Our survey and patrol teams work from fields and forest clearings with no runway, and multirotors do not stay up long enough for them.
We need an electric aircraft that takes off and lands vertically, cruises on a wing and carries a colour camera that looks down.

1. Endurance: 3 hours, including one vertical take-off and landing.
2. Payload: up to 0.5 kg. The camera we already buy weighs 250 g, measures 64 x 60 x 46 mm, runs on 12 V and has two M3 threads 36 mm apart in its top.
3. Take-off mass: 7.5 kg at most with that camera.
4. Span: 2.7 m at most. For transport, no piece longer than 1.8 m.
5. The wings go on and come off by hand, without tools or loose plugs.
6. Level flight at 18 m/s. The airframe must stand 4 g.
7. Vertical thrust of at least 1.4 times the weight when the pack is nearly empty.
8. Live picture and control out to 15 km.
9. It lands on level grass and takes a touchdown at 0.5 m/s without damage.
10. Dry weather, air up to 45 °C. Parked in full sun, its surfaces reach 70 °C and the controls must still move freely.
11. The battery is changed without tools. No motor may run until someone has armed the aircraft from outside, with everything closed.
12. A dull colour that does not stand out against fields and woods.
13. 100 aircraft a year, as a middle-priced product.
14. The maker is a small light-fabrication workshop. It has no composite lay-up, and this volume will not pay for injection moulds.

---

**What three hours and a hover ask for**

1. *Energy.* I allow 170 W at 16 m/s: 3 h x 170 W = 510 Wh. Two minutes of hover at 47 A and 22.2 V add 35 Wh. A six-cell 30 Ah pack holds 666 Wh, so 82% is used. It weighs 2.28 kg and is the heaviest single item.

2. *Separate drives for lift and cruise.* Tilting the lift rotors would save the nose drive. But a 16 x 6 rotor advances only 0.152 m x 133 rev/s = 20 m/s at 8,000 rpm, so at 18 m/s it would run near top speed for little thrust. Four fixed lift rotors and one 13 x 8 nose propeller each work near their own best point. The price is 4 x (178 g motor + 26 g rotor + 14 g controller) = 0.87 kg carried idle in cruise.

**Where five propellers can turn**

3. *Lift rotors.* They are 406 mm across. With 330 mm rotors, ideal hover power would rise by 406/330, or 23%. Two 203 mm radii and a 290 mm chord need 696 mm fore and aft, so the axes stand 800 mm apart. The rear discs clear the trailing edge by 7 mm in plan and turn 24 mm above it. At 380 mm from the centreline, the front discs pass the nose propeller's disc by 35 mm.

4. *Nose propeller.* A pusher would need a tail on the booms, but the booms leave with the wings. The nose axis is 97 mm above the ground and the blade is 165 mm long, so an upright blade would reach 68 mm below ground. Legs would add mass and drag for three hours. Instead, an index sensor lets the controller park the blades level.

**A wing without lay-up**

5. *Size.* The span is 2,400 mm and the area 0.62 m². At 8.0 kg and 16 m/s the lift coefficient is 78.5 N / (157 Pa x 0.62 m²) = 0.81.

6. *Skins.* Both sides of the wing come to 1.24 m². Formed ASA 0.5 mm thick weighs 0.66 kg; sintered nylon at 0.8 mm would weigh 1.0 kg. The ASA sits on plywood ribs, and carbon carries the bending.

7. *Bending at 4 g.* Total lift is 314 N, of which an outer panel carries 97 N at 0.37 m from the kink: 36 N m. Over 24.7 mm between the 8 x 1.5 mm spar caps that is 1,460 N, or 121 MPa. At the fuselage cheeks the moment is 77 N m. The 20 x 17 mm joiner tube has a section modulus of 375 mm³ and bears 205 MPa.

8. *Twist.* One front rotor at 38 N acts 0.46 m ahead of the middle of the wing's box: 17.5 N m. Carbon sheets with fibres at 45° and two webs close a torsion box from root to boom, with an estimated 2,300 N m/rad. The boom then tilts 0.44°. In yaw, I estimate that this costs an eighth of the control.

**Wings that come off by hand**

9. Each wing slides on two carbon tubes. A grooved pin snaps into a sprung plate, and a button on the root releases it at about 7 N. The electrical socket floats 0.5 mm each way, so the tubes carry the load and the contacts do not. The main tube is bonded into the right wing: nothing gets lost, but that piece becomes 1,602 mm long.

**Booms and lift drives**

10. *Boom.* This is a 22 mm square aluminium tube with 1 mm walls. A square tube cannot turn in its clamps. The weakest section is the lead opening: with both rotors at 38 N it sees 12.7 N m and about 50 MPa, against a yield of about 275 MPa.

11. *Lift axes.* Hover asks 0.4 N m of a motor rated 0.5; full thrust asks 0.78 against a 0.95 peak. There is no reducer. Thrust of 38 N runs through 5 x 11 x 5 ball bearings, whose static rating is typically some 280 N. The milled carrier bends at the tube's end: 38 N x 23.5 mm, about 15 MPa.

12. *Cruise axis.* At 18 m/s it needs 6 N, roughly 0.2 N m at 7,000 rpm, against 0.6 rated.

**Tail and control surfaces in the sun**

13. The tailplane sits on top of the fin, 180 mm above the lift rotors' plane. Two M4 screws hold it, with brackets 36 mm wide against roll.

14. Ailerons, elevator and rudder are hollow nylon. Half an aileron is 316 mm long and grows 316 x 0.0001 x 50 K = 1.6 mm. Ailerons and elevator are therefore located at their middle hinge, with 2.5 mm free at each end.

15. *Servo axes.* An aileron at 21 m/s and 20° needs about 270 Pa x 0.029 m² x 0.046 m x 0.3 = 0.11 N m; by the same sum the elevator needs 0.12 and the rudder, at 25°, about 0.14. The servos give 0.2 rated and 0.55 peak through 250:1 metal gears. Arm and horn are both 14 mm long.

**Pack, camera and leads**

16. The pack lies ahead of the wing and the camera under it, which puts the balance point near the middle of the four rotors. The camera hangs on four rubber dampers and comes out through the belly.

17. Bought in: motors, controllers, propellers, servos, pack, radios, autopilot, carbon tubes and strips, connectors and hinge bushes. Peak current is 226 A for seconds. The pack gives 300 A at its peak, but its 200 A fuse allows this only briefly. Heavy leads run to a power board, then through plugged pairs to wings and nose. Servo leads follow holes in the ribs, and two hoses run from the pitot to a sensor in the left root.

**Making 100 a year**

- Shells and skins: vacuum-formed ASA, trimmed on a router. The lower wing skin is split at the kink so that each length lies flat.
- Frames, webs, trays and all ribs but those at the wing roots: laser-cut plywood with tabs and slots, which set their own positions.
- Fittings, root ribs, pods, fin and control surfaces: nylon powder printing. Hollow ones need outlets for the powder.
- Motor mounts and carriers: milled aluminium. Rotor caps, spinner backplate and latch pins: turned.
- Paint: one coat outside, olive but for the dark grey spinner.

**Assembly and service**

1. Join trays, cheeks and frames into a skeleton on the bench, with the electronics on it.
2. Bond the skeleton into the right shell; plug in the leads; add firewall and fin; close the left shell.
3. Fit root fittings, antenna, arming switch, foam pads and camera.
4. Build each wing in its lower skins and close it with the upper one.
5. Hinge the control surfaces, fit the servos, then clamp on the boom.
6. Fit tailplane and wings, then nose propeller and rotors; pack, battery plug and hatches come last. So no motor can start while its blades go on, and later they are changed only with the plug pulled.

Servos come out from under screwed covers. A hinge rod is drawn out with a screw turned into its end.

**Check against the brief**

1. Endurance: 545 of 666 Wh at 16 m/s; to be tested. At 18 m/s and 9 A it would take 95% of the pack.
2. Payload: tray and mount are laid out for 0.5 kg; the dampers are to be tested with it at 4 g. Your camera fits: its 64 x 60 mm pass the 92 x 76 mm opening, the shoe takes its M3 threads at 36 mm, and it gets 12 V.
3. Mass: **missed**. The pieces weigh 7.5 kg; leads, paint and adhesive bring it to about 8.0 kg. ASA and aluminium instead of laminates cost this. Half a kilogram must come off: bought carbon tube for the booms saves part of it at a higher price, and the rest has to be worked out. Or would 8.0 kg do for you?
4. Span 2.4 m, longest piece 1.60 m: met.
5. Wings by hand: met, with one button each.
6. 18 m/s: to be tested. 4 g: the carbon bears at most 205 MPa, against typically over 500 in compression, but skin buckling needs a load test.
7. Thrust: 4 x 33 N is 1.68 times the weight, or 1.63 with 0.5 kg of payload. Air at 45 °C is 9% thinner, which leaves about 1.48; to be tested on a stand and corrected for hot air. If it falls short of 1.4, the lift drives must change.
8. 15 km: the radio is rated for it; to be tested in the aircraft.
9. Touchdown: the pads hold the belly 15 mm up. Stopping in 10 mm averages 1.3 g, with an estimated peak of 4 g; to be tested. A propeller that fails to park will strike the ground. The autopilot therefore locks the nose motor until the climb has passed 10 m, and from the end of cruise lets it turn only to park the blades; it descends only while the index sensor shows level blades. If they are not level within 30 s, which takes 9 Wh of hover, it lands with the nose motor off, and a blade may break. This stays open: would you accept it, or must the nose get a propeller that folds clear? Lock and check are to be tested.
10. Heat: ailerons and elevator grow by at most 1.6 mm into 2.5 mm of gap; free movement of all the controls is to be tested at 70 °C. The wing's ASA skins want to grow 0.0001 x 50 K = 0.5%, but the carbon they are bonded to hardly grows, so they will buckle between the stringers. Another skin material or a bond that gives has to be worked out. Electronics at 45 °C are to be tested. The fuselage is not sealed against rain.
11. Battery: magnetic hatches, straps and one plug; met. Arming: a button on the tail cone, pressed with the hatches shut; that the autopilot holds all motors until then is to be tested. The button is only about 200 mm from the rear right rotor's disc, so it must be approached from behind. After the press, the autopilot holds all motors for 30 s, which is time to walk clear, and then until the pilot sends a start command; this too is to be tested.
12. Colour: olive paint; met.
13. Cost: not costed; the price at 100 a year has to be worked out.
14. Workshop: no lay-up and no injection moulds; met.

The model that follows doesn't have the carbon booms or the rest of the saving in mass. The mass holds up its release, until it is down or you accept 8.0 kg; so do the skins, the choice of nose propeller, the cost and every test above, first those of the motor locks and the blade check.

design.py (build123d, millimetres) builds the pieces and their assembly, and ends with product, the parts list, where each made piece names the folder of its shop programs. Its other words: bodies: what moves as one, the first standing still; joins: how the copies of a body hold; joints: a tree, each at 0 in the pose drawn; stops: copies that meet at the end of a range; loops: pins that close a linkage; springs: their two ends; cables: drawn only; order: each copy with the way it comes from, and how far; show: about six seconds of the product at work; yearly: how many are made in a year; spec: the ratings, loads, sizes and flows of such a product; drives: what moves each axis; tools: tool points with their payload; balances: it walks, flies, swims or balances. Part 1 of 5:

FILE: design.py
"""Electric VTOL fixed-wing aircraft: four lift rotors on two booms, a nose propeller and a T-tail.

x runs aft from the spinner's tip, y to the right wing, z up from the ground.
"""

import cmath
import math
from functools import cache
from itertools import pairwise
from typing import NamedTuple

from build123d import *


class Station(NamedTuple):
    """One section of a flying surface."""

    span: float
    lead: float  # leading edge, along the chord
    rise: float  # chord line, across the surface
    chord: float
    thick: float  # share of the chord


class Panel(NamedTuple):
    """A flying surface in its own frame: X along the chord, Y along the span."""

    root: Station
    tip: Station
    camber: float  # share of the chord
    hinge: float  # share of the chord


# Walls and gaps
SKIN = 0.5
SHELL = 0.9
THIN = 0.8  # sintered control surfaces
PLY, WEB = 3, 2  # plywood of frames and ribs; of webs and the electronics tray
GLUE, SEAM = 0.12, 0.18  # bond line; and between the edges of two formed shells
PLAY = 0.2  # between sintered pieces, a side
SLIP = 0.3  # round what slides in a sintered piece, a side
SEAT = 0.3  # across a bonded seat in a sintered piece
FLAP_GAP = 2.5  # at each end of ailerons and elevator: their nylon grows from the middle hinge in the heat, and the carbon spars do not
LEAD_IN = 0.5  # chamfers of bores and ends
CUTTER_R = 2  # inside corners of routed skins
FAR = 2000  # beyond everything

# Fuselage: x, half width, belly, back, upper and lower corner radius
FUSELAGE = [
    (57, 28, 69, 125, 26, 26), (68, 42, 50, 137, 36, 36), (90, 55, 40, 152, 36, 36), (140, 66, 30, 172, 32, 30),
    (200, 75, 23, 188, 28, 24), (270, 82, 17, 198, 26, 20), (350, 85, 15, 202, 24, 18), (450, 85, 19, 202, 24, 18),
    (600, 79, 32, 196, 23, 17), (750, 66, 52, 186, 21, 15), (900, 50, 75, 174, 17, 13), (1105, 25, 110, 159, 10, 8),
    (1275, 6, 138, 148, 3, 3),
]
CROWN_ANGLE, SIDE_ANGLE = 10, 7  # swept by the section's shallow arcs
NOSE_X, CONE_END_X = FUSELAGE[0][0], FUSELAGE[-1][0]
TAIL_JOINT_X, TAIL_SPIGOT = 1105, 18  # the fin is a piece of its own
HATCH = [(150, 44), (230, 56), (660, 50)]  # x and half width of the opening in the back
HATCH_SEAM_X, HATCH_CORNER, HATCH_GAP = 314, 14, 0.4
LEDGE, LAP, SILL_T = 4, 8, 1.2  # a sill's width inside and outside its opening
TONGUE_W, TONGUE_L = 30, 4
NOTCH_X, NOTCH_L, NOTCH_Y = 284, 16, 49.5  # for a fingertip, in the front hatch's right edge
CUP_UNDER, CUP_Z = 3, 188  # the sill's cup below it: how far it reaches under the hatch, and its floor
MAGNET_D, MAGNET_T, MAGNET_Y, MAGNET_Z, MAGNET_OFF = 6, 3, 49, 186, 14
MORE_MAGNETS = [(460, 43), (555, 42)]  # x and y along the long rear hatch
STRIP_W, STRIP_T = 20, 0.8  # behind the seams of belly and tail cone
BAY_X, BAY_L, BAY_W, BAY_R = 505, 100, 84, 12  # camera opening in the belly
BAY_SCREWS = [(BAY_X + a * 42, b * 34) for a in (-1, 1) for b in (-1, 1)]
WINDOW_D, WINDOW_T, WINDOW_Z = 52, 2, 27
VENTS = [(85, 26, 28, 6), (745, 50, 36, 8)]  # cooling air in and out: x, length, width, radius
PAD_T, FRONT_PAD_W, PAD_ARCH, REAR_PAD_L = 20, 138, (28, 8), 60  # belly pads, across the main frame and along the keel line
ANTENNA_X, ANTENNA_HOLE, ANTENNA_RAKE = 869, 12, 26
ANTENNA_FOOT = (872, 66, 20, 2.5)  # x, length, width, height
BLADE = Panel(Station(170, 850, 0, 46, 0.22), Station(273, 909, 0, 17, 0.3), 0, 0)
WHIP_D, WHIP_L = 4, 70
DOME_X, DOME_D, DOME_H, DOME_HOLE = 995, 48, 9, 12
SWITCH_X, SWITCH_Y, SWITCH_Z = 1040, 36, 131  # safety switch in the tail cone's right side, behind the rotors
BEZEL_D, BEZEL_HOLE, BEZEL_PANEL = 26, 20, 2
SWITCH_D, SWITCH_HEAD, SWITCH_BUTTON, SWITCH_TRAVEL = 12, (14, 1.5), 9, 1.5  # panel push button M12 x 0.75
SWITCH_THREAD, SWITCH_DEPTH, SWITCH_TAB, SWITCH_NUT = 12, 18, (2.5, 5), (14, 3)

# Frames and trays
FIREWALL_X, FIREWALL_T, FRAME_X, FRAME_RING, FRAME_GAP_Y = 102, 4, (130, 270, 385, 610, 790), 10, 67
AIR_HOLES, AIR_HOLE_D, AIR_HOLE_R = 8, 20, 37  # in the firewall, round the motor
BATTERY_TRAY_Z, BATTERY_TRAY_W, TAB_W, TAB_Y = 42, 100, 20, 20
STOP_W, STOP_H, STOP_PLAY = 70, 14, 0.5  # before and behind the pack
TRAY_Z, TRAY_W, TRAY_KNEE_X, TRAY_END_W, BAR_H = 140, 116, 690, 80, 12
CHEEK_Y, CHEEK_Z, CHEEK_TABS = 63, 114, (420, 575)  # carry the joiners: inner face, lower edge, and the tray's tabs in them
CATCH_W, CATCH_PLAY = 20, 1.5  # the camera plate's ears, and the room round them in the cheeks
CRUISE_EYE, TAIL_EYE = (56, 70, 19, 6), (4, 157, 24, 8)  # for the leads, in two frames: y, z, width, height
POST_OUTER, POST_LENGTH, POST_SPIGOT = 9, 6, 5.5  # posts that carry inserts on plywood
TRAY_TOP = TRAY_Z + WEB

# Wing
WING_X, WING_Z, INCIDENCE = 350, 179, 2.5
WING = Panel(Station(405, 0, 0, 290, 0.095), Station(1200, 56, 33, 192, 0.08), 0.02, 0.8)
ROOT_Y, KINK_Y, TIP_Y, TIP_CAP = 100, WING.root.span, WING.tip.span, 10
DIHEDRAL = math.degrees(math.atan2(WING.tip.rise, TIP_Y - KINK_Y))
AILERON_Y = 552
KNOTS = (0, 0.015, 0.08, 0.35, 0.92)  # where the aerofoil's arcs are paired, as shares of the chord
INNER_RIB_Y, OUTER_RIB_Y, ROOT_RIB_T, FLANGE = (172, 233, 294, 355), (550, 710, 870, 1030), 12, 7
SPAR_U, CAP_W, CAP_T, WEB_TONGUE, WEB_HOLE_Y = 104, 8, 1.5, 8, 425
MAIN_U, MAIN_D, MAIN_BORE, MAIN_L = 88, 20, 17, 804  # carbon joiner tubes
REAR_U, REAR_D, REAR_BORE, REAR_L = 225, 10, 8, 500
SLEEVE_PLAY, SLEEVE_WALL = 0.15, 0.5
REAR_SHOULDER, REAR_SLOT = 4, 7  # in the root rib: the rear sleeve's stop, and the width over which its seat is open to both skins
PLUG_U, PLUG_L, PLUG_H, PLUG_T = 156, 46, 12, 12  # root connector
SOCKET_CORE, SOCKET_FLOAT, LEAD_WINDOW = (40, 8), 0.5, (40, 16)  # its floating part, and the opening for its leads
DOUBLER_T = 0.3  # carbon sheet with its fibres at 45 degrees, inside the inner wing's skins
STRINGER_W, STRINGER_H, STRINGER_SHARES = 1, 3, (0.5, 0.63)  # under the outer wing's upper skin, as shares of the chord
NOSE_ROD_D, NOSE_ROD_U = 3, (2.05, 2.35)  # behind the leading edges' seams: how far aft, at root and tip
HINGE_D, HINGE_BORE, DOWEL_AFT = 3, 3.4, 22  # hinge rods, and the dowel between two halves
HINGE_INSIDE = 2  # the rods are hollow: a screw turned into one draws it out
BUSH_D, BUSH_L, BUSH_LEAD, HINGE_PLAY = 4.5, 3, 0.5, 0.04  # the hinges' wrapped bushes, and the rods' play in them
BUSH_IN, KNUCKLE = 0.5, 7  # a bush's depth in a control surface's end, and that end's wall
PITOT_Y, PITOT_D, PITOT_OUT, PITOT_IN, PITOT_BOSS, PITOT_HOLDER = 680, 4, 70, 40, 7, 16

# Wing latch, from the pin's axis
LATCH_U, LATCH_Y, LATCH_TRAVEL = 64, 90, 2.2
PIN_D, PIN_L, PIN_TAP, PIN_TIP_D, PIN_CONE = 6, 22.5, 7, 2, 3.3
PIN_GROOVE_D, PIN_GROOVE_W, PIN_NOSE = 3.4, 2, 4
LATCH_BITE, LATCH_EYE_W, LATCH_EYE_L = 1.1, 7.2, 8
LATCH_W, LATCH_T, LATCH_NECK, LATCH_FOOT, LATCH_SHOULDER, LATCH_TOP = 12, 1.5, 4, -4.6, 8, 19
SPRING_D, SPRING_WIRE, SPRING_SEAT, SPRING_L, SPRING_FREE = 6.5, 0.6, 9.2, 7, 9.7  # presses with 5 N; the button frees the wing at 7 N
SPRING_COILS = 3
BUTTON_D, BUTTON_TOP = 10, 21

# Booms, pods and lift drives; heights from the boom's axis
BOOM_Y, BOOM_Z, BOOM, BOOM_WALL, BOOM_R = 380, 153, 22, 1, 2
ROTOR_X = (50, 850)
BOOM_MID = sum(ROTOR_X) / 2
BOOM_END = 23.5  # from a motor's axis to the tube's end inside the pod
CARRIER_NOSE, CARRIER_SPIGOT, CARRIER_T, CARRIER_BEVEL = 16, 36, 4.5, 1.8  # bonded into each end of the tube
CARRIER_W, CARRIER_WALL, CARRIER_SIDE = BOOM - 2 * BOOM_WALL - SEAT, 1.2, 10
DUCT_X, DUCT_L, DUCT_W, DUCT_R = 506, 54, 17, 5
COLLAR_L = 2.5  # fills the duct, holds the sockets and locates the boom
RAMP_X, PYLON_END_X = 320, 636
CLAMP_X, CLAMP_L, CLAMP_T, CLAMP_Y, CLAMP_EAR, CLAMP_NIP = (418, 557), 12, 2, 17, 6.5, 0.4
CLAMP_W, LAND_W, LAND_R = 44, 49, 2.5  # over a clamp's ears, and the pylon's lands from rib to rib
BOOM_INSERT_Z, BLOCK_LAP = 168.2, 4  # in the boom blocks, and how far these reach ahead of a land
POD = [(25.5, -12.7), (30.7, 9), (31.5, 25)]  # radius and height
POD_WALL = 1.1
MOUNT_D, MOUNT_T, MOUNT_RIB, MOUNT_R, MOUNT_SCREW_X, MOUNT_TAP = 35, 4, 9, 3.5, 11, 7
MOUNT_W, MOUNT_RECESS = BOOM - 2 * BOOM_WALL - 2.2, (11, 2)
MOUNT_FOOT = CARRIER_T - BOOM / 2
MOTOR_Z, MOTOR_PCD = 6, 25  # four M3 on a 25 circle
BELL_SKIRT = 7  # above a motor's foot: a lift motor's bell turns 2 above the tube
LIFT_MOTOR = dict(bell=57, height=27, stator=50, base=49)
CRUISE_MOTOR = dict(bell=49, height=43, stator=41, base=44)
HUB_D, HUB_T, HUB_SCREWS, PILOT_D = 21, 7, 12, 4  # two M3 at 12 round a 4 pilot
CAP_D, CAP_FLANGE, CAP_HOLE, POST_D, POST_H, POST_R = 19, 1.6, 3.2, 6, 12, 2
ROTOR_ANGLES = (40, 140, 132, 43)  # front right, rear right, front left, rear left
ESC_X, ESC = 52, (42, 17, 7)
# Blades: radius, chord, pitch angle, thickness, and how far the leading edge lies ahead of the blade's axis
LIFT_BLADE = [(7, 14, 0, 5, 7), (22, 28, 9, 4.5, 11), (46, 44, 16, 3.6, 14), (85, 39, 15, 2.8, 13), (140, 28, 10, 2, 10.5),
              (185, 19, 7.5, 1.4, 8), (203, 13, 7, 1, 6)]
NOSE_BLADE = [(8, 12, 45, 7, 6), (28, 15, 45, 6, 7.5), (55, 23, 30, 4.5, 11), (90, 30, 20, 3.6, 15), (125, 32, 14.5, 2.8, 16),
              (148, 27, 12, 2, 13), (160, 18, 11.5, 1.4, 8), (165, 7, 11, 1, 3)]

# Cruise drive
THRUST_Z, SPINNER_D, SPINNER_L, SPINNER_WALL = 97, 57, 55, 1.2
BACKPLATE_D, BACKPLATE_T, BACKPLATE_RIM, BACKPLATE_BORE = 53.6, 3, 1, 6.1
NOSE_HUB_D, NOSE_HUB_T, SHAFT_D, SHAFT_END_X = 22, 12, 6, 27

# Tail
TAIL_X, TAIL_Z = 1243, 371
TAILPLANE = Panel(Station(0, 0, 0, 157, 0.1), Station(306, 25, 0, 117, 0.1), 0, 0.63)
TAIL_CAP, TAIL_SKIN_U = 7, 95.5
TAIL_BLOCK_Y, TAIL_RIB_Y, TAIL_SPAR_U, TAIL_SPAR_D, TAIL_WEB_U = 8, 160, 63, 7, 89
TAIL_SCREW_U, TAIL_SCREW_SEAT, TAIL_FOOT_D = (32, 77), 3.5, 8.5
TAIL_DOWEL_U, TAIL_LEAD_U, TAIL_LEAD_D, SADDLE_Z = 17, 48, 11, 363
SADDLE_W, SADDLE_L, SADDLE_H, OUTER_FOOT_Y, OUTER_FOOT_D = 36, 9, 15, 14, 6  # a bracket under each screw takes the tailplane's roll
TAIL_SOCKET, TAIL_PLUG, TAIL_PINS = (8.7, 12), (6.5, 8), (5.5, 6)  # the elevator lead's connector: diameter and length
FIN = Panel(Station(148, 1104, 0, 309, 0.07), Station(TAIL_Z, 1245, 0, 168, 0.095), 0, 0.66)
KEEL = Panel(Station(80, 1104, 0, 309, 0.035), FIN.root, 0, 0)
KEEL_LINE = [(1112, 114), (1203, 84), (1315, 109), (1363, 124), (1408, 145)]
RUDDER_Z, RUDDER_GAP, RUDDER_HEEL = (150.5, 347), 1.5, (5, 22)
FIN_CAP = [(1338, 363.5), (1390, 351)]  # clears the lowered elevator
FIN_SPAR_D, FIN_SPAR_BORE, FIN_SPAR_FOOT = 10, 9, (1192, 154)  # its bore passes a signal plug
FIN_FRAME_X, FIN_FRAME_T = 1200, 1.2  # across the tail cone, behind the spar's foot
RUDDER_EYE, RUDDER_EYE_D = (4.5, 139), 9  # y and z in that frame; it passes the rudder servo's plug
FIN_OUTLET_X, FIN_OUTLET_D = (1150, 1172, 1222), 6  # for the powder, in the cone's roof and floor

# Servos and linkages, from the servo's shaft
SERVO_X, SERVO_Y, SERVO_T = (-22, 8), (-33, -3), 10
ARM, ARM_T, HORN_T, LINK, BALL_Y, BALL_D, STUD_L = 14, 2, 3, 52, 4.5, 4, 6
ROD_END = 6  # from a ball to the end of its pushrod
SERVO_FRAME_X, SERVO_FRAME_Y, SERVO_ROOF, COVER_T = (-24, 10), (-40, 10), 1.3, 1
COVER_SCREWS, SERVO_LEAD_X = [(6, -36), (-19.5, 6)], -2
SERVO_LUGS, LUG_W, LUG_T = [(-13, -36.5), (-13, 0.5)], 6, 1.2
# span of the horn, and depth of the cover below the hinge
AILERON_SERVO, ELEVATOR_SERVO, RUDDER_SERVO = (790, 8.4), (70, 8), (234, 10.4)

# Equipment: x and y of the middle, then length, width and height
BATTERY, BATTERY_PAD, STRAP_OFF, STRAP_W, STRAP_T = (274, 0, 148, 86, 86), 1.5, 48, 20, 1.5
BATTERY_Z = BATTERY_TRAY_Z + PLY + BATTERY_PAD
CRUISE_ESC = (165, 0, 60, 30, 12)
BOARD, BOARD_R, BOARD_HOLES = (473, 0, 110, 82, 1.6), 3, (100, 72)
BOARD_TOP = TRAY_TOP + POST_LENGTH + BOARD[4]
AUTOPILOT, AUTOPILOT_PAD = (592, 0, 85, 44, 16), 4
DATA_LINK, ADSB, REGULATOR = (690, -24, 55, 35, 20), (596, -43, 35, 22, 8), (586, 43, 40, 20, 10)
FIN_DEPTH, FAN_D = 8, 25  # the data link's heat sink and its fan
SENSOR, SENSOR_U = (24, 12, 8), 38  # airspeed, in the left wing's root
GNSS, GNSS_D, GNSS_T, GNSS_STAND = (680, 34), 30, 6.5, 28
CAMERA, LENS_D, LENS_Z = (BAY_X, 0, 64, 60, 46), 42, 36
DAMPER_H, DAMPER_NECK, DAMPERS = 14, 6.5, (64, 96)
CAMERA_PLATE_Z, CAMERA_SCREWS = TRAY_Z - DAMPER_H - WEB, 36
SHOE_L, SHOE_W, SHOE_SCREWS = 88, 44, 78  # passes the opening in the belly
CAMERA_Z = CAMERA_PLATE_Z - WEB
TRAY_HOLES = [(556, -30), (646, -32)]
MAIN_PLUG, MAIN_PITCH, CRUISE_PLUG = (24, 30, 15), 15, (16, 16, 8)  # these lie on the board, with their mouths forward
DRIVE_SOCKET, BOOM_SOCKET, PLUG_BODY, PLUG_NOSE = (22, 10, 24), (16, 10, 24), 8, 7  # these stand upright
BOOM_SOCKET_X, BOOM_SOCKET_Z = 16, 5  # from the duct's middle, and of the mouth above the boom's axis
SIGNAL_PLUG, PLUG_GRIP = (8, 3.4, 7), 0.04  # half of its length sits in the socket
LOOM_PLUG, RAIL_PLUG, COAX_D = (8, 13, 3.4), (8, 10, 5), 4.5
# Sockets: the unit's side in degrees from aft, how far along that side, and how high
AUTOPILOT_PORTS = {
    "autopilot": (180, 3, 11), "right wing": (90, 26, 11), "servos": (90, -30, 11),
    "cruise": (270, -18, 4.5), "left wing": (270, -26, 11), "traffic": (270, 31, 11),
    "telemetry": (0, -14, 11), "rear receiver": (0, -3, 11), "elevator": (0, 1.5, 11), "rudder": (0, 6, 11), "safety": (0, 10.5, 11),
    "front receiver": (0, 15, 11),
}
LINK_PORTS = {"link": (180, -12, 7), "telemetry in": (180, -4, 7), "video in": (180, 8, 7), "antenna": (0, 0, 7)}
CAMERA_PORTS = {"camera": (0, -22, -24), "video": (0, -12, -34)}
PORT_PLUGS = {"right wing": "Loom plug", "left wing": "Loom plug", "servos": "Rail plug", "antenna": "Antenna plug"}  # the others take a signal plug
# The sockets' pins on the power board, in the board's frame
BOARD_PADS = {
    "battery": [(-43, MAIN_PITCH / 2), (-43, -MAIN_PITCH / 2)], "cruise": [(-47, -19.5), (-47, -27.5)],
    "right wing": [(25, 32), (37, 32)], "left wing": [(25, -32), (37, -32)],
    "autopilot": [(50, -3)], "link": [(50, 14)], "camera": [(50, -23)], "servos": [(50, 25)],
}
SERVO_FEED_H = 24  # the servo regulator's lead bends over at this height above the board, clear of its JST VH plug
PAD_HOLES = {"battery": 8.2, "cruise": 3.2, "right wing": 4.5, "left wing": 4.5}

# Fasteners
INSERT_M3, INSERT_M4 = (4, 5), (5, 6)  # heat-set: hole and length
CLEAR_M3, CLEAR_M4, PILOT_22 = 3.4, 4.5, 1.7
WASHER_M3, WASHER_M6, DOWEL_L = (7, 3.2, 0.5), (12, 6.4, 1.6), 12

WING_AT = Pos(WING_X, 0, WING_Z) * Rot(0, INCIDENCE, 0)
TAIL_AT = Pos(TAIL_X, 0, TAIL_Z)
FIN_AT = Rot(90, 0, 0)
OUTER_PANEL = Plane(Pos(0, KINK_Y, 0) * Rot(DIHEDRAL, 0, 0))
ON_BASE = (Align.CENTER, Align.CENTER, Align.MIN)


# ---------------------------------------------------------------- features


def slab(xs, ys, zs, mode=Mode.ADD, at=Location()):
    """A box between the given limits."""
    with Locations(at * Pos(sum(xs) / 2, sum(ys) / 2, sum(zs) / 2)):
        Box(*(abs(b - a) for a, b in (xs, ys, zs)), mode=mode)


def rod(start, end, d, mode=Mode.ADD, at=Location()):
    """A cylinder from one point to another."""
    way = Vector(end) - Vector(start)
    with Locations(at * Plane(start, z_dir=way).location):
        Cylinder(d / 2, way.length, align=ON_BASE, mode=mode)


def bore(start, end, d, at=Location()):
    rod(start, end, d, Mode.SUBTRACT, at)


def mouth(point, inward, d, size=LEAD_IN, at=Location()):
    """The lead-in chamfer of a bore."""
    with Locations(at * Plane(point, z_dir=inward).location * Pos(0, 0, -size)):
        Cone(d / 2 + 2 * size, d / 2 - size, 3 * size, align=ON_BASE, mode=Mode.SUBTRACT)


def patch(xs, ys, radius=0, mode=Mode.ADD):
    """A rectangle between the given limits, in a sketch."""
    with Locations((sum(xs) / 2, sum(ys) / 2)):
        sizes = abs(xs[1] - xs[0]), abs(ys[1] - ys[0])
        RectangleRounded(*sizes, radius, mode=mode) if radius else Rectangle(*sizes, mode=mode)


def about(middle, size):
    return middle - size / 2, middle + size / 2


ALL = (-FAR, FAR)


def prism(sketch, limits, plane=Plane.XY):
    """A sketch drawn out between two distances from a plane."""
    with BuildPart() as body:
        with BuildSketch(plane.offset(limits[0])):
            add(sketch)
        extrude(amount=limits[1] - limits[0], dir=plane.z_dir)
    return body.part


def hexagon(flats, limits, mode=Mode.ADD, at=Location()):
    with BuildSketch() as outline:
        RegularPolygon(flats / 2, 6, major_radius=False)
    add(at * prism(outline.sketch, limits), mode=mode)


def mirrored(piece):
    """The left-hand piece to a right-hand one."""
    with BuildPart() as left:
        add(piece)
        mirror(about=Plane.XZ, mode=Mode.REPLACE)
    return left.part


def arcs(points):
    """Arcs through ends and middles in turn; one that is all but flat is drawn straight."""
    curves = [Edge.make_three_point_arc(*points[k:k + 3]) for k in range(0, len(points) - 2, 2)]
    return [curve if curve.radius < 50000 else Edge.make_line(curve @ 0, curve @ 1) for curve in curves]


def lines(*points):
    return [Edge.make_line(a, b) for a, b in pairwise(map(Vector, points)) if (b - a).length > 1e-6]


def ruled(sections):
    """A straight loft through closed sections, each a list of edges in the same order."""
    sides = [Face.make_surface_from_curves(a, b) for one, other in pairwise(sections) for a, b in zip(one, other)]
    return Solid(Shell([Face(Wire(sections[0])), *sides, Face(Wire(sections[-1]))])).fix()


# ---------------------------------------------------------------- the fuselage's form


def fuselage_row(x, inset=0):
    """Half width, belly, back and corner radii at x, on curves that pass through the rows and never overshoot them."""
    rates = [[(v - u) / (b[0] - a[0]) for u, v in zip(a[1:], b[1:])] for a, b in pairwise(FUSELAGE)]
    slopes = [rates[0], *([2 * p * q / (p + q) if p * q > 0 else 0 for p, q in zip(a, b)] for a, b in pairwise(rates)), rates[-1]]
    k = sum(row[0] <= x for row in FUSELAGE[1:-1])
    step = FUSELAGE[k + 1][0] - FUSELAGE[k][0]
    t = (x - FUSELAGE[k][0]) / step
    cubics = [(a, p, 3 * r - 2 * p - q, p + q - 2 * r) for a, r, p, q in zip(FUSELAGE[k][1:], rates[k], slopes[k], slopes[k + 1])]
    half, belly, back, upper, lower = (a + step * t * (p + t * (b + t * c)) for a, p, b, c in cubics)
    side, floor, roof = (inset * math.hypot(1, p + t * (2 * b + 3 * t * c)) for _, p, b, c in cubics[:3])
    return half - side, belly + floor, back - roof, upper - (side + roof) / 2, lower - (side + floor) / 2


def quadrant(half, high, corner):
    """Three tangent arcs from the side to the crown: their points, and the crown's radius."""
    c, s = math.radians(CROWN_ANGLE), math.radians(SIDE_ANGLE)
    wide, tall = half - corner, high - corner
    det = math.sin(c) * math.sin(s) - (1 - math.cos(c)) * (1 - math.cos(s))
    crown = corner + (wide * math.sin(s) - tall * (1 - math.cos(s))) / det
    flank = corner + (tall * math.sin(c) - wide * (1 - math.cos(c))) / det
    centre = half - flank + cmath.rect(flank - corner, s)
    points = [half - flank + cmath.rect(flank, a) for a in (0, s / 2, s)]
    return points + [centre + cmath.rect(corner, a) for a in ((s + math.pi / 2 - c) / 2, math.pi / 2 - c)], crown


def fuselage_points(x, inset=0):
    """The section at x as (y, z): ends and middles of its ten arcs in turn."""
    half, belly, back, upper, lower = fuselage_row(x, inset)
    high = (back - belly) / 2
    right = [p.conjugate() for p in quadrant(half, high, lower)[0][:0:-1]] + quadrant(half, high, upper)[0]
    return [(p.real, p.imag + belly + high) for p in (*right, 1j * high, *(-p.conjugate() for p in right[::-1]), -1j * high, right[0])]


def fuselage_face(x, inset=0):
    return Face(Wire(arcs(fuselage_points(x, inset))))


def roof_z(x, y):
    """Height of the bond line under the fuselage's back."""
    return max(v.Y for v in (fuselage_face(x, SHELL + GLUE) & Edge.make_line((y, 0), (y, FAR))).vertices())


def belly_z(x, y):
    half, belly, back, _, lower = fuselage_row(x)
    crown = quadrant(half, (back - belly) / 2, lower)[1]
    return belly + crown - math.sqrt(crown**2 - y**2)


@cache
def fuselage_body(inset, start, end):
    """The fuselage between two stations as one solid, smaller all round by inset: a cubic loft of each arc from row to row."""
    places = [start, *(row[0] for row in FUSELAGE if start + 2 < row[0] < end - 2), end]
    faces = [Plane.YZ.offset(x) * fuselage_face(x, inset) for x in (start, end)]
    for x0, x1 in pairwise(places):
        rings = [[Vector(x, *p) for p in fuselage_points(x, inset)] for x in (x0 + (x1 - x0) * k / 3 for k in range(4))]
        for k in range(0, len(rings[0]) - 1, 2):
            first, mid, last = rings[0][k:k + 3]
            weight = (mid - first).normalized().dot((last - mid).normalized())
            poles = [(a, (a + b) / 2 + (m - (a + b) / 2) * (1 + 1 / weight), b) for a, m, b in (ring[k:k + 3] for ring in rings)]
            net = [[a, (b * 18 - a * 5 - c * 9 + d * 2) / 6, (c * 18 - d * 5 - b * 9 + a * 2) / 6, d] for a, b, c, d in zip(*poles)]
            faces.append(Face.make_bezier_surface(net, [[w] * 4 for w in (1, weight, 1)]))
    return Solid(Shell(faces)).fix()


def fuselage_near(shape, inset):
    """The length of the fuselage that a shape can meet."""
    box = shape.bounding_box()
    return fuselage_body(inset, max(math.floor(box.min.X) - 5, NOSE_X - 1), math.ceil(box.max.X) + 5)


def fuselage_layer(outer, inner, room):
    """What lies between two depths under the fuselage's surface, within a room."""
    with BuildPart() as layer:
        add(room)
        add(fuselage_near(room, outer), mode=Mode.INTERSECT)
        add(fuselage_near(room, inner), mode=Mode.SUBTRACT)
    return layer.part


def back_plane(x):
    """Tangent to the fuselage's back at x."""
    return Plane((x, 0, fuselage_row(x)[2]), x_dir=(2, 0, fuselage_row(x + 1)[2] - fuselage_row(x - 1)[2]), y_dir=(0, 1, 0))


# ---------------------------------------------------------------- the flying surfaces' form


@cache
def aerofoil(chord, thick, camber, side, inset):
    """One side of a NACA four-digit section as tangent arcs: ends and middles in turn, then the trailing edge."""

    def point(s):
        mean = camber * (0.8 * s - s * s) / 0.16 if s < 0.4 else camber * (0.2 + 0.8 * s - s * s) / 0.36
        half = 5 * thick * (0.2969 * s**0.5 - 0.126 * s - 0.3516 * s**2 + 0.2843 * s**3 - 0.1036 * s**4)
        return complex(chord * s, chord * (mean + side * half) + side * SKIN * s)

    def unit(v):
        return v / abs(v)

    knots = [(point(s), unit(point(s + 1e-4) - point(s - 1e-4)) if s else side * 1j) for s in KNOTS]
    nodes = knots[:1]
    for (a, p), (b, q) in pairwise(knots):
        along, spread = ((b - a) * (p + q).conjugate()).real, abs(p - q) ** 2
        arm = (math.sqrt(along**2 + spread * abs(b - a) ** 2) - along) / spread
        nodes += [((a + b + arm * (p - q)) / 2, unit(b - a - arm * (p + q))), (b, q)]
    points = nodes[:1]
    for (a, p), (b, q) in pairwise(nodes):
        points += [((a + b) / 2 - 0.5j * (b - a) * math.tan(cmath.phase(q / p) / 4), unit(b - a)), (b, q)]
    return [a - side * 1j * p * inset for a, p in [*points, (point(1), 1)]]


def share(panel, span):
    """How far out a section lies: 0 at the root and inboard of it, 1 at the tip."""
    return max(span - panel.root.span, 0) / (panel.tip.span - panel.root.span)


def profile(panel, span, side, inset=0):
    """Points of the upper (1) or lower (-1) side at that span."""
    t = share(panel, abs(span))
    root, tip = ([complex(s.lead, s.rise) + p for p in aerofoil(s.chord, s.thick, panel.camber, side, inset)] for s in panel[:2])
    return [Vector((p := a + (b - a) * t).real, span, p.imag) for a, b in zip(root, tip)]


def side_edges(points):
    return arcs(points[:-1]) + lines(*points[-2:])


def height(panel, span, u, side, inset=0):
    """Height of one side at u along the chord."""
    points = profile(panel, span, side, inset)
    k = 2 * sum(p.X < u for p in points[2:-2:2])
    arc = Edge.make_three_point_arc(*points[k:k + 3])
    centre = arc.arc_center
    return centre.Z + math.copysign(math.sqrt(arc.radius**2 - (u - centre.X) ** 2), points[k + 1].Z - centre.Z)


def middle(panel, span, u):
    return (height(panel, span, u, 1) + height(panel, span, u, -1)) / 2


def section(panel, span, inset=0, first=0):
    """The closed section. An inner one ends before the trailing edge, and may start at a later knot."""
    upper, lower = (profile(panel, span, side, inset)[4 * first:] for side in (1, -1))
    if inset > 0:
        return arcs(upper[:-1]) + lines(upper[-2], lower[-2]) + arcs(lower[-2::-1]) + lines(lower[0], upper[0])
    return side_edges(upper) + lines(upper[-1], lower[-1], lower[-2]) + arcs(lower[-2::-1])


def panel_body(panel, spans, inset=0, first=0):
    return ruled([section(panel, span, inset, first) for span in spans])


def skin_body(panel, spans, side):
    """One skin, from the chord plane over to the trailing edge."""
    sections = []
    for span in spans:
        outer, inner = (profile(panel, span, side, inset) for inset in (0, SKIN))
        sections.append(side_edges(outer) + lines(outer[-1], inner[-1], inner[-2]) + arcs(inner[-2::-1]) + lines(inner[0], outer[0]))
    return ruled(sections)


def rib_face(panel, span, inset=SKIN + GLUE):
    """The room between the skins, drawn with the chord to the right."""
    return Plane.XZ.offset(-span).to_local_coords(Face(Wire(section(panel, span, inset))))


def hinge(panel, span):
    """A point of the hinge's axis, and the radius of the control surface's nose there."""
    ends = []
    for s in panel[:2]:
        u = s.lead + panel.hinge * s.chord
        ends.append((u, middle(panel, s.span, u), (height(panel, s.span, u, 1) - height(panel, s.span, u, -1)) / 2))
    u, w, radius = (a + (b - a) * share(panel, abs(span)) for a, b in zip(*ends))
    if panel is TAILPLANE:
        u = ends[0][0]  # one straight hinge for both halves of the elevator
    return Vector(u, span, w), radius


def hinge_at(panel, span):
    """The frame on the hinge: Y along its axis, X aft."""
    axis = (hinge(panel, span + 1)[0] - hinge(panel, span)[0]).normalized()
    return Plane(hinge(panel, span)[0], x_dir=axis.cross(Vector(0, 0, 1)), y_dir=axis).location


def flap_body(panel, spans, inset=0):
    """A control surface between two spans: a conical nose on the hinge, and straight sides to the trailing edge."""
    frame, length = Plane(hinge_at(panel, spans[0])), (hinge(panel, spans[1])[0] - hinge(panel, spans[0])[0]).length
    r0, r1 = (hinge(panel, span)[1] - inset for span in spans)
    e0, e1 = (frame.to_local_coords((profile(panel, span, 1)[-1] + profile(panel, span, -1)[-1]) / 2) for span in spans)
    taper, droop = math.asin((r0 + inset - SKIN) / e0.X), math.atan2(e0.Z, e0.X)
    sections = []
    for y in (-40, length + 40):
        radius, edge = r0 + (r1 - r0) * y / length, e0 + (e1 - e0) * ((y - e0.Y) / (e1.Y - e0.Y))
        edge -= Vector(math.cos(droop), 0, math.sin(droop)) * (inset * edge.X / (radius + inset - SKIN))
        nose = [Vector(-radius * math.cos(a), y, -radius * math.sin(a)) for a in (droop + k * (math.pi / 2 + taper) for k in (-1, 0, 1))]
        sections.append(Wire(arcs(nose) + lines(nose[2], edge - Vector(0, 0, SKIN), edge + Vector(0, 0, SKIN), nose[0])))
    with BuildPart() as flap:
        add(frame * Solid.make_loft(sections, ruled=True))
        slab(ALL, spans, ALL, Mode.INTERSECT)
    return flap.part


def servo_at(panel, span, depth):
    """The servo's frame: its shaft is parallel to the hinge, one pushrod ahead, and its case lies on the cover."""
    drop = depth - SERVO_T / 2
    return hinge_at(panel, span) * Pos(-math.sqrt(LINK**2 - drop**2), 0, -drop)


MAIN_W, REAR_W, PLUG_W = (round(middle(WING, 0, u), 1) for u in (MAIN_U, REAR_U, PLUG_U))
MAIN_SLEEVE, REAR_SLEEVE = (d + SLEEVE_PLAY + 2 * SLEEVE_WALL for d in (MAIN_D, REAR_D))


def on_wing(u, y, w):
    return (WING_AT * Pos(u, y, w)).position


# ---------------------------------------------------------------- fuselage

ABOVE, BELOW = (150, 212), (2, 72)  # heights that hold the back's openings, and the belly's
BACK_HOLES = ((ANTENNA_X, ANTENNA_HOLE), (DOME_X, DOME_HOLE))
MAIN_AT, REAR_AT, PLUG_AT = (on_wing(u, 0, w) for u, w in ((MAIN_U, MAIN_W), (REAR_U, REAR_W), (PLUG_U, PLUG_W)))


def hatch_outline(grow=0):
    (front, narrow), (knee, wide), (rear, last) = HATCH
    side = [(front - grow, narrow + grow), (knee, wide + grow), (rear + grow, last + grow)]
    with BuildSketch() as outline:
        Polygon(*((x, -y) for x, y in side), *side[::-1], align=None)
        fillet(outline.vertices().group_by(Axis.X)[1], 200 + grow)
        fillet([v for v in outline.vertices() if abs(v.X - knee) > 60], HATCH_CORNER + grow)
    return outline.sketch


def bay_outline(grow=0):
    with BuildSketch() as outline:
        patch(about(BAY_X, BAY_L + 2 * grow), about(0, BAY_W + 2 * grow), BAY_R + grow)
    return outline.sketch


def back_openings():
    with BuildSketch() as openings:
        add(hatch_outline())
        for x, d in BACK_HOLES:
            with Locations((x, 0)):
                Circle(d / 2)
    return openings.sketch


def belly_openings():
    with BuildSketch() as openings:
        add(bay_outline())
        for x, length, width, radius in VENTS:
            patch(about(x, length), about(0, width), radius)
    return openings.sketch


def lead_window(mode=Mode.ADD):
    """Passes the plugs on a wing socket's leads."""
    patch(about(PLUG_AT.X, LEAD_WINDOW[0]), about(PLUG_AT.Z, LEAD_WINDOW[1]), 4, mode)


def side_openings(switch):
    """For the joiners, the wing's leads and the safety switch, drawn with x to the right and z up."""
    with BuildSketch() as openings:
        for at, d in ((MAIN_AT, MAIN_SLEEVE + 0.5), (REAR_AT, REAR_D + 1)):
            with Locations((at.X, at.Z)):
                Circle(d / 2)
        lead_window()
        if switch:
            with Locations((SWITCH_X, SWITCH_Z)):
                Circle(BEZEL_HOLE / 2)
    return openings.sketch


def fuselage_half(switch):
    with BuildPart() as half:
        add(fuselage_layer(0, SHELL, Solid.make_box(TAIL_JOINT_X - PLAY - NOSE_X, 100, ABOVE[1], Plane((NOSE_X, SEAM / 2, 0)))))
        add(prism(back_openings(), ABOVE), mode=Mode.SUBTRACT)
        add(prism(belly_openings(), BELOW), mode=Mode.SUBTRACT)
        add(prism(side_openings(switch), (-100, 0), Plane.XZ), mode=Mode.SUBTRACT)
    return half.part


def make_right_fuselage_half():
    return fuselage_half(True)


def make_left_fuselage_half():
    return mirrored(fuselage_half(False))


def magnet_places(way):
    """The magnets of the front (-1) or rear (1) hatch."""
    pairs = [(HATCH_SEAM_X + way * MAGNET_OFF, MAGNET_Y), *(MORE_MAGNETS if way > 0 else [])]
    return [(x, side * y) for x, y in pairs for side in (1, -1)]


def hatch(way):
    """A tongue at its far end goes under the sill, and magnets hold the rest down."""
    end = HATCH[-1][0] if way > 0 else HATCH[0][0]
    under = SHELL + GLUE + SILL_T + 0.3
    with BuildSketch() as plan:
        add(hatch_outline(-HATCH_GAP))
        patch((HATCH_SEAM_X + way * HATCH_GAP, way * FAR), ALL, mode=Mode.INTERSECT)
        if way < 0:
            patch(about(NOTCH_X, NOTCH_L), (NOTCH_Y, FAR), 4, Mode.SUBTRACT)
    with BuildSketch() as root:
        patch((end - way * (LEDGE + 0.8), end - way * (LEDGE + 5)), about(0, TONGUE_W - 2))
    with BuildSketch() as tongue:
        patch((end - way * (LEDGE - TONGUE_L), end - way * (LEDGE + 6)), about(0, TONGUE_W), 2)
    with BuildPart() as bosses:
        for x, y in magnet_places(way):
            rod((x, y, MAGNET_Z), (x, y, ABOVE[1]), MAGNET_D + 2.6)
            bore((x, y, MAGNET_Z), (x, y, MAGNET_Z + MAGNET_T), MAGNET_D + SEAT)
        add(fuselage_near(bosses.part, SHELL / 2), mode=Mode.INTERSECT)
    with BuildPart() as cover:
        add(fuselage_layer(0, SHELL, prism(plan.sketch, ABOVE)))
        add(fuselage_layer(SHELL / 2, under + SILL_T / 2, prism(root.sketch, ABOVE)))
        add(fuselage_layer(under, under + SILL_T, prism(tongue.sketch, ABOVE)))
        add(bosses.part)
    return cover.part


def make_front_hatch():
    return hatch(-1)


def make_rear_hatch():
    return hatch(1)


def finger_cup(grow=0):
    with BuildSketch() as outline:
        patch(about(NOTCH_X, NOTCH_L + 2 * grow), (NOTCH_Y - CUP_UNDER - grow, HATCH[1][1] + grow), 3 + grow)
    return outline.sketch


def sill(way):
    """Laps the two halves under the opening's edge, and carries the hatch. The front one has a cup in which a fingertip gets under the hatch."""
    with BuildSketch() as plan:
        add(hatch_outline(LAP))
        add(hatch_outline(-LEDGE), mode=Mode.SUBTRACT)
        patch((HATCH_SEAM_X + way * GLUE, way * FAR), ALL, mode=Mode.INTERSECT)
    with BuildPart() as brackets:
        for x, y in magnet_places(way):
            side = math.copysign(1, y)
            slab(about(x, 10), (y - side * 4.5, y + side * 11), (MAGNET_Z - MAGNET_T - 1.2, MAGNET_Z))
            slab(about(x, 10), (y + side * 8, y + side * 11), (MAGNET_Z, ABOVE[1]))
            bore((x, y, MAGNET_Z - MAGNET_T), (x, y, MAGNET_Z), MAGNET_D + SEAT)
        if way < 0:
            add(prism(finger_cup(SILL_T), (CUP_Z - SILL_T, ABOVE[1])))
        add(fuselage_near(brackets.part, SHELL + SILL_T / 2), mode=Mode.INTERSECT)
    with BuildPart() as frame:
        add(fuselage_layer(SHELL + GLUE, SHELL + GLUE + SILL_T, prism(plan.sketch, ABOVE)))
        slab((HATCH_SEAM_X, HATCH_SEAM_X + way * (MAGNET_OFF + 6)), about(0, 2 * MAGNET_Y + 9.4), ABOVE, Mode.SUBTRACT)
        add(brackets.part)
        if way < 0:
            add(prism(finger_cup(), (CUP_Z, ABOVE[1])), mode=Mode.SUBTRACT)
    return frame.part


def make_front_sill():
    return sill(-1)


def make_rear_sill():
    return sill(1)


def seam_strip(xs, heights, holes=()):
    """Laps the two halves behind their seam."""
    with BuildSketch() as plan:
        patch(xs, about(0, STRIP_W), 3)
        for x, d in holes:
            with Locations((x, 0)):
                Circle(d / 2 + SLIP, mode=Mode.SUBTRACT)
    return fuselage_layer(SHELL + GLUE, SHELL + GLUE + STRIP_T, prism(plan.sketch, heights))


CONE_STRIP_X = (FRAME_X[4] + PLY + 1, TAIL_JOINT_X - TAIL_SPIGOT - 1)


def make_back_seam_strip():
    return seam_strip(CONE_STRIP_X, ABOVE, BACK_HOLES)


def make_belly_seam_strip():
    return seam_strip(CONE_STRIP_X, (BELOW[0], ABOVE[0]))


def make_nose_seam_strip():
    """Under the pack, from the firewall to the camera's sill."""
    return seam_strip((FIREWALL_X + FIREWALL_T + 1, BAY_X - BAY_L / 2 - LAP - 1), BELOW)


def make_middle_seam_strip():
    """From the camera's sill to the air outlet."""
    return seam_strip((BAY_X + BAY_L / 2 + LAP + 1, VENTS[1][0] - VENTS[1][1] / 2 - 1), BELOW)


BAY_SEATS = [(x, y, round(belly_z(x, y) - 0.8, 1)) for x, y in BAY_SCREWS]  # under the screws' heads
BAY_PAD = 4


def make_camera_cover():
    with BuildPart() as ring:
        rod((BAY_X, 0, 0), (BAY_X, 0, WINDOW_Z + WINDOW_T), WINDOW_D + 3)
        add(fuselage_near(ring.part, SHELL / 2), mode=Mode.INTERSECT)
    with BuildPart() as cover:
        add(fuselage_layer(0, SHELL, prism(bay_outline(-HATCH_GAP), BELOW)))
        add(ring.part)
        bore((BAY_X, 0, 0), (BAY_X, 0, WINDOW_Z), WINDOW_D - 4)
        bore((BAY_X, 0, WINDOW_Z), (BAY_X, 0, LENS_Z), WINDOW_D + SEAT)
        for x, y, z in BAY_SEATS:
            rod((x, y, z), (x, y, z + BAY_PAD), 6)
            bore((x, y, z), (x, y, z + BAY_PAD), 2.5)
    return cover.part


def make_camera_sill():
    with BuildPart() as corners:
        for x, y, z in BAY_SEATS:
            rod((x, y, z - 2), (x, y, z + BAY_PAD + 1.5), 11)
            rod((x, y, z), (x, y, z + BAY_PAD + 8), 5.5)
        add(fuselage_near(corners.part, SHELL + SILL_T / 2), mode=Mode.INTERSECT)
    with BuildPart() as frame:
        add(fuselage_layer(SHELL + GLUE, SHELL + GLUE + SILL_T, prism(bay_outline(LAP) - bay_outline(-LEDGE), BELOW)))
        add(corners.part)
        for x, y, z in BAY_SEATS:
            bore((x, y, 0), (x, y, z + BAY_PAD), 6 + 4 * PLAY)
            bore((x, y, 0), (x, y, z + BAY_PAD + 8), PILOT_22)
    return frame.part


def flat(sketch, thickness):
    with BuildPart() as plate:
        extrude(sketch, amount=thickness, dir=(0, 0, 1))
    return plate.part


def make_camera_window():
    with BuildPart() as window:
        Cylinder(WINDOW_D / 2, WINDOW_T, align=ON_BASE)
    return window.part


# The pads hold the belly 15 off the ground. Soft foam stops a touchdown at 0.5 m/s in 10, with about 4 g.
FRONT_PAD_X, REAR_PAD_X = (x + PLY / 2 for x in FRAME_X[2:4])


def make_front_belly_pad():
    """Drawn from the front: two feet on a wide track, with a back that follows the belly."""
    half = FRONT_PAD_W / 2
    with BuildPart() as pad:
        with BuildSketch() as front:
            with BuildLine():
                back = ThreePointArc(*((y, belly_z(FRONT_PAD_X, y)) for y in (-half, 0, half)))
                Polyline(back @ 1, (half, 0), (-half, 0), back @ 0)
            make_face()
            fillet(front.vertices().group_by(Axis.Y)[0], 3)
            patch(about(0, PAD_ARCH[0]), (-PAD_ARCH[1], PAD_ARCH[1]), 6, Mode.SUBTRACT)
        extrude(amount=PAD_T, dir=(0, 0, 1))
    return pad.part


def make_rear_belly_pad():
    """Drawn from the side; its back follows the belly."""
    front, rear = about(REAR_PAD_X, REAR_PAD_L)
    with BuildPart() as pad:
        with BuildSketch() as side:
            with BuildLine():
                back = ThreePointArc(*((x - REAR_PAD_X, belly_z(x, 0)) for x in (front, REAR_PAD_X, rear)))
                Polyline(back @ 1, (REAR_PAD_L / 2 - 8, 0), (8 - REAR_PAD_L / 2, 0), back @ 0)
            make_face()
            fillet(side.vertices().group_by(Axis.Y)[0], 5)
        extrude(amount=PAD_T, dir=(0, 0, 1))
    return pad.part


SWITCH_AT = Pos(SWITCH_X, SWITCH_Y, SWITCH_Z) * Rot(-90, 0, 0)  # Z points out


def make_switch_bezel():
    """A flat seat for the safety switch, with a pocket that holds its nut; the hole in the skin passes switch and nut."""
    with BuildPart() as bezel:
        rod((0, 0, -8), (0, 0, 0), BEZEL_D, at=SWITCH_AT)
        fillet(bezel.faces().sort_by(Axis.Y)[-1].edges(), 0.8)
        add(fuselage_near(bezel.part, -PLAY), mode=Mode.SUBTRACT)
        rod((0, 0, -6.5), (0, 0, -1), BEZEL_HOLE - 2 * PLAY, at=SWITCH_AT)
        chamfer(bezel.faces().sort_by(Axis.Y)[0].edges(), 0.3)
        bore((0, 0, -8), (0, 0, 0), SWITCH_D + SEAT, SWITCH_AT)
        hexagon(SWITCH_NUT[0] + 2 * PLAY, (-8, -BEZEL_PANEL), Mode.SUBTRACT, SWITCH_AT)
    return bezel.part


WHIP_AT = Pos(ANTENNA_X, 0, round(fuselage_row(ANTENNA_X)[2])) * Rot(0, ANTENNA_RAKE, 0)


def make_antenna_blade():
    x, length, width, high = ANTENNA_FOOT
    with BuildPart() as sheath:
        with BuildSketch(back_plane(x).offset(-3)):
            SlotOverall(length, width)
        extrude(amount=3 + high)
        fillet(sheath.faces().sort_by(Axis.Z)[-1].edges(), 2)
        add(FIN_AT * panel_body(BLADE, (BLADE.root.span, BLADE.tip.span)))
        add(fuselage_near(sheath.part, -PLAY), mode=Mode.SUBTRACT)
        rod(WHIP_AT.position - Vector(0, 0, 3), WHIP_AT.position + Vector(0, 0, 1), ANTENNA_HOLE - 2 * PLAY)
        bore((0, 0, -10), (0, 0, WHIP_L - 2), WHIP_D + SEAT, WHIP_AT)
    return sheath.part


def make_dome():
    """Over the second satellite receiver, far from the power leads."""
    at = back_plane(DOME_X)
    with BuildPart() as dome:
        with BuildSketch(at.offset(-5)):
            Circle(DOME_D / 2)
        extrude(amount=5 + DOME_H)
        fillet(dome.faces().sort_by(Axis.Z)[-1].edges(), DOME_H - 1)
        bore((0, 0, -5), (0, 0, DOME_H - 1), GNSS_D + 2 * PLAY, at.location)
        bore((0, 0, -5), (0, 0, 3), DOME_D - 8, at.location)
        add(fuselage_near(dome.part, -PLAY), mode=Mode.SUBTRACT)
    return dome.part


# ---------------------------------------------------------------- frames and trays, drawn with y to the right and z up


def frame_outline(x, more=0):
    """The smaller of the sections at a frame's two faces."""
    return fuselage_face(x + PLY * (x > FUSELAGE[6][0]), SHELL + GLUE + more)


def make_firewall():
    with BuildPart() as wall:
        with BuildSketch():
            add(frame_outline(FIREWALL_X))
            with Locations((0, THRUST_Z)):
                Circle(6, mode=Mode.SUBTRACT)
                with Locations(*((p.real, p.imag) for p in MOTOR_HOLES)):
                    Circle(CLEAR_M3 / 2, mode=Mode.SUBTRACT)
                with PolarLocations(AIR_HOLE_R, AIR_HOLES, 180 / AIR_HOLES):
                    Circle(AIR_HOLE_D / 2, mode=Mode.SUBTRACT)
                with Locations((0, -19)):
                    SlotOverall(18, 7, mode=Mode.SUBTRACT)  # the motor's leads
        extrude(amount=FIREWALL_T, dir=(0, 0, 1))
    return wall.part


CHEEK_TAB_Z = about(TRAY_Z - TAB_W / 2, TAB_W)


def frame(x, floor=0, bar=False, open_top=True, cheeks=False, strip=True):
    """A ring, filled up to floor, with a bar under the electronics tray, slots for the cheeks and a notch for the seam strip."""
    sides = (-1, 1) if cheeks else ()
    with BuildSketch() as opening:
        add(frame_outline(x, FRAME_RING))
        patch(ALL, (-FAR, floor), mode=Mode.SUBTRACT)
        if bar:
            patch(ALL, (TRAY_Z - BAR_H, TRAY_TOP), mode=Mode.SUBTRACT)
        for side in sides:
            patch((side * (TRAY_W + PLAY) / 2, side * FAR), (CHEEK_Z - 4, FAR), mode=Mode.SUBTRACT)
    with BuildSketch() as notch:
        patch(about(0, STRIP_W + PLAY), BELOW)
        add(frame_outline(x, STRIP_T + GLUE), mode=Mode.SUBTRACT)
    with BuildSketch() as ring:
        add(frame_outline(x))
        add(opening.sketch, mode=Mode.SUBTRACT)
        if open_top:
            patch(about(0, 2 * FRAME_GAP_Y), (TRAY_TOP + 10, FAR), mode=Mode.SUBTRACT)
        for side in sides:
            patch(about(side * (CHEEK_Y + PLY / 2), PLY + PLAY), about(sum(CHEEK_TAB_Z) / 2, TAB_W + PLAY), mode=Mode.SUBTRACT)
        if strip:
            add(notch.sketch, mode=Mode.SUBTRACT)
    return ring.sketch


def tab_slots(z, thickness):
    for y in (-TAB_Y, TAB_Y):
        patch(about(y, TAB_W + PLAY), (z, z + thickness + PLAY), mode=Mode.SUBTRACT)


def lead_eye(y, z, width, high):
    with Locations((y, z)):
        SlotOverall(width, high, mode=Mode.SUBTRACT)

def make_nose_frame():
    with BuildSketch() as plate:
        add(frame(FRAME_X[0], BATTERY_TRAY_Z + PLY + 4, open_top=False))
        tab_slots(BATTERY_TRAY_Z, PLY)
    return flat(plate.sketch, PLY)


def make_battery_frame():
    """Its cheeks guide the pack; the left one carries the cruise drive's leads."""
    y, z, width, high = CRUISE_EYE
    with BuildSketch() as plate:
        add(frame(FRAME_X[1], z + high + 2))
        patch(about(0, BATTERY[3] + 2), (BATTERY_TRAY_Z, TRAY_Z), mode=Mode.SUBTRACT)
        for side in (-1, 1):
            lead_eye(side * y, z, width, high)
        patch(about(0, BATTERY_TRAY_W + PLAY), (BATTERY_TRAY_Z, BATTERY_Z), mode=Mode.SUBTRACT)
        with Locations(*((y, BATTERY_TRAY_Z - 11) for y in (-TAB_Y / 2 - 5, TAB_Y / 2 + 5))):
            SlotOverall(22, 9, mode=Mode.SUBTRACT)
    return flat(plate.sketch, PLY)


def make_main_frame():
    with BuildSketch() as plate:
        add(frame(FRAME_X[2], BATTERY_TRAY_Z + PLY + 6, bar=True, cheeks=True))
        tab_slots(BATTERY_TRAY_Z, PLY)
        tab_slots(TRAY_Z, WEB)
        with Locations(*((y, BATTERY_TRAY_Z - 11) for y in (-40, 0, 40))):
            SlotOverall(30, 9, mode=Mode.SUBTRACT)
    return flat(plate.sketch, PLY)


def make_wing_frame():
    with BuildSketch() as plate:
        add(frame(FRAME_X[3], bar=True, cheeks=True))
        patch(about(0, TRAY_W + PLAY), (TRAY_Z, TRAY_TOP + 1), mode=Mode.SUBTRACT)
    return flat(plate.sketch, PLY)


def make_tail_frame():
    with BuildSketch() as plate:
        add(frame(FRAME_X[4], bar=True, open_top=False, strip=False))
        y, z, width, high = TAIL_EYE
        patch(about(y, width + 8), (TRAY_Z, z + high / 2 + 4), 2)
        lead_eye(*TAIL_EYE)
        tab_slots(TRAY_Z, WEB)
    return flat(plate.sketch, PLY)


def make_cheek():
    """Drawn from the side. It takes both joiners' loads into two frames, the tray and the skin beside the hatch, and catches the camera plate."""
    front, rear, bend = FRAME_X[2] + PLY, FRAME_X[3], FUSELAGE[7][0]
    roof = [(x, roof_z(x, CHEEK_Y + PLY)) for x in (front, *(bend + (rear - bend) * k / 4 for k in range(5)))]
    with BuildSketch() as plate:
        add(Face(Wire(arcs(roof[1:]) + lines(roof[-1], (rear, CHEEK_Z), (front, CHEEK_Z), *roof[:2]))))
        patch((front - PLY, rear + PLY), CHEEK_TAB_Z)
        for at, d in ((MAIN_AT, MAIN_SLEEVE), (REAR_AT, REAR_D)):
            with Locations((at.X, at.Z)):
                Circle((d + PLAY) / 2, mode=Mode.SUBTRACT)
        lead_window(Mode.SUBTRACT)
        for x in CHEEK_TABS:
            patch(about(x, TAB_W + PLAY), about(TRAY_Z + WEB / 2, WEB + PLAY), mode=Mode.SUBTRACT)
        patch(about(BAY_X, CATCH_W + 4 * CATCH_PLAY), about(CAMERA_PLATE_Z + WEB / 2, WEB + 2 * CATCH_PLAY), mode=Mode.SUBTRACT)
        for x, _ in MORE_MAGNETS:
            patch(about(x, 11), (MAGNET_Z - MAGNET_T - 1.7, FAR), 1, Mode.SUBTRACT)  # passes the sill's brackets on the way in
        for xs, zs in (((BAY_X - 48, BAY_X + 48), (TRAY_Z - 4, TRAY_Z + 22)), ((BAY_X - 70, BAY_X - 24), (CHEEK_Z + 8, CHEEK_Z + 16)),
                       ((BAY_X + 24, BAY_X + 70), (CHEEK_Z + 8, CHEEK_Z + 16))):
            patch(xs, zs, 3.5, Mode.SUBTRACT)  # lightening
    return flat(plate.sketch, PLY)


STOP_X = [BATTERY[0] + way * (BATTERY[2] / 2 + STOP_PLAY + PLY / 2) for way in (-1, 1)]
STRAP_X = [BATTERY[0] + way * STRAP_OFF for way in (-1, 1)]
DAMPER_PLACES = [(BAY_X + a * DAMPERS[0] / 2, b * DAMPERS[1] / 2) for a in (-1, 1) for b in (-1, 1)]
BOARD_POSTS = [(BOARD[0] + a * BOARD_HOLES[0] / 2, b * BOARD_HOLES[1] / 2) for a in (-1, 1) for b in (-1, 1)]


def make_battery_tray():
    with BuildPart() as tray:
        with BuildSketch():
            patch((FRAME_X[0] + PLY, FRAME_X[2]), about(0, BATTERY_TRAY_W))
            for y in (-TAB_Y, TAB_Y):
                patch((FRAME_X[0], FRAME_X[2] + PLY), about(y, TAB_W))
            with Locations(*((x, side * (BATTERY[3] + STRAP_T) / 2) for x in STRAP_X for side in (-1, 1))):
                SlotOverall(STRAP_W + 4, 2.5, mode=Mode.SUBTRACT)
            with Locations(*((x, y) for x in STOP_X for y in (-TAB_Y, TAB_Y))):
                Rectangle(PLY + PLAY, TAB_W + PLAY, mode=Mode.SUBTRACT)
            with Locations(*((CRUISE_ESC[0], y) for y in (-32, 32))):
                SlotOverall(46, 18, mode=Mode.SUBTRACT)
            with Locations(((STOP_X[1] + FRAME_X[2]) / 2 + 2, 0)), GridLocations(0, 44, 1, 2):
                Circle(9, mode=Mode.SUBTRACT)
        extrude(amount=PLY)
    return tray.part


def make_battery_stop():
    """Stands in the tray on two tabs, and holds the pack against 9 g along the aircraft."""
    with BuildSketch() as plate:
        patch(about(0, STOP_W), (PLY, PLY + STOP_H))
        fillet(plate.vertices().group_by(Axis.Y)[-1], 5)
        for y in (-TAB_Y, TAB_Y):
            patch(about(y, TAB_W), (0, PLY))
    return flat(plate.sketch, PLY)


def make_electronics_tray():
    side = [(FRAME_X[2] + PLY, TRAY_W / 2), (TRAY_KNEE_X, TRAY_W / 2), (FRAME_X[4], TRAY_END_W / 2)]
    with BuildPart() as tray:
        with BuildSketch():
            Polygon(*((x, -y) for x, y in side), *side[::-1], align=None)
            for y in (-TAB_Y, TAB_Y):
                patch((FRAME_X[2], FRAME_X[4] + PLY), about(y, TAB_W))
            for x in CHEEK_TABS:
                patch(about(x, TAB_W), about(0, 2 * (CHEEK_Y + PLY)))
            patch(about(BOARD[0], 80), about(0, 60), 10, Mode.SUBTRACT)
            patch((FRAME_X[4] - 60, FRAME_X[4] - 12), about(0, 56), 10, Mode.SUBTRACT)
            for places, d in ((BOARD_POSTS, POST_SPIGOT + SEAT), (DAMPER_PLACES, DAMPER_NECK), (TRAY_HOLES, 12)):
                with Locations(*places):
                    Circle(d / 2, mode=Mode.SUBTRACT)
        extrude(amount=WEB)
    return tray.part


def make_camera_plate():
    with BuildPart() as plate:
        with BuildSketch():
            RectangleRounded(SHOE_SCREWS + 12, DAMPERS[1] + 18, 12)
            Rectangle(CATCH_W, 2 * (CHEEK_Y + PLY + CATCH_PLAY))  # its ears land in the cheeks before a damper can pull out
            with GridLocations(*DAMPERS, 2, 2):
                Circle(DAMPER_NECK / 2, mode=Mode.SUBTRACT)
            for spacing, d in ((CAMERA_SCREWS, 8), (SHOE_SCREWS, POST_SPIGOT + SEAT)):
                with GridLocations(spacing, 0, 2, 1):
                    Circle(d / 2, mode=Mode.SUBTRACT)
            with GridLocations(0, 72, 1, 2):
                SlotOverall(46, 22, mode=Mode.SUBTRACT)
        extrude(amount=WEB)
    return plate.part


def make_camera_shoe():
    """Stays on the camera; its two screws are reached from below."""
    with BuildPart() as shoe:
        with BuildSketch():
            RectangleRounded(SHOE_L, SHOE_W, 12)
            for spacing in (CAMERA_SCREWS, SHOE_SCREWS):
                with GridLocations(spacing, 0, 2, 1):
                    Circle(CLEAR_M3 / 2, mode=Mode.SUBTRACT)
        extrude(amount=WEB)
    return shoe.part


@cache
def make_insert_post():
    """Stands on z = 0, with its spigot in the plywood."""
    with BuildPart() as post:
        rod((0, 0, 0.2 - WEB), (0, 0, 0), POST_SPIGOT)
        chamfer(post.edges().sort_by(Axis.Z)[0], 0.3)
        rod((0, 0, 0), (0, 0, POST_LENGTH), POST_OUTER)
        bore((0, 0, -WEB), (0, 0, POST_LENGTH), CLEAR_M3)
        bore((0, 0, POST_LENGTH - INSERT_M3[1]), (0, 0, POST_LENGTH), INSERT_M3[0])
    return post.part


# ---------------------------------------------------------------- control surfaces and their servos


def servo_outline(grow=0):
    with BuildSketch() as outline:
        patch(*((a - grow, b + grow) for a, b in (SERVO_FRAME_X, SERVO_FRAME_Y)), 3 + grow)
    return outline.sketch


def servo_block(at):
    return at * prism(servo_outline(), (-SERVO_T / 2, SERVO_T / 2 + SERVO_ROOF))
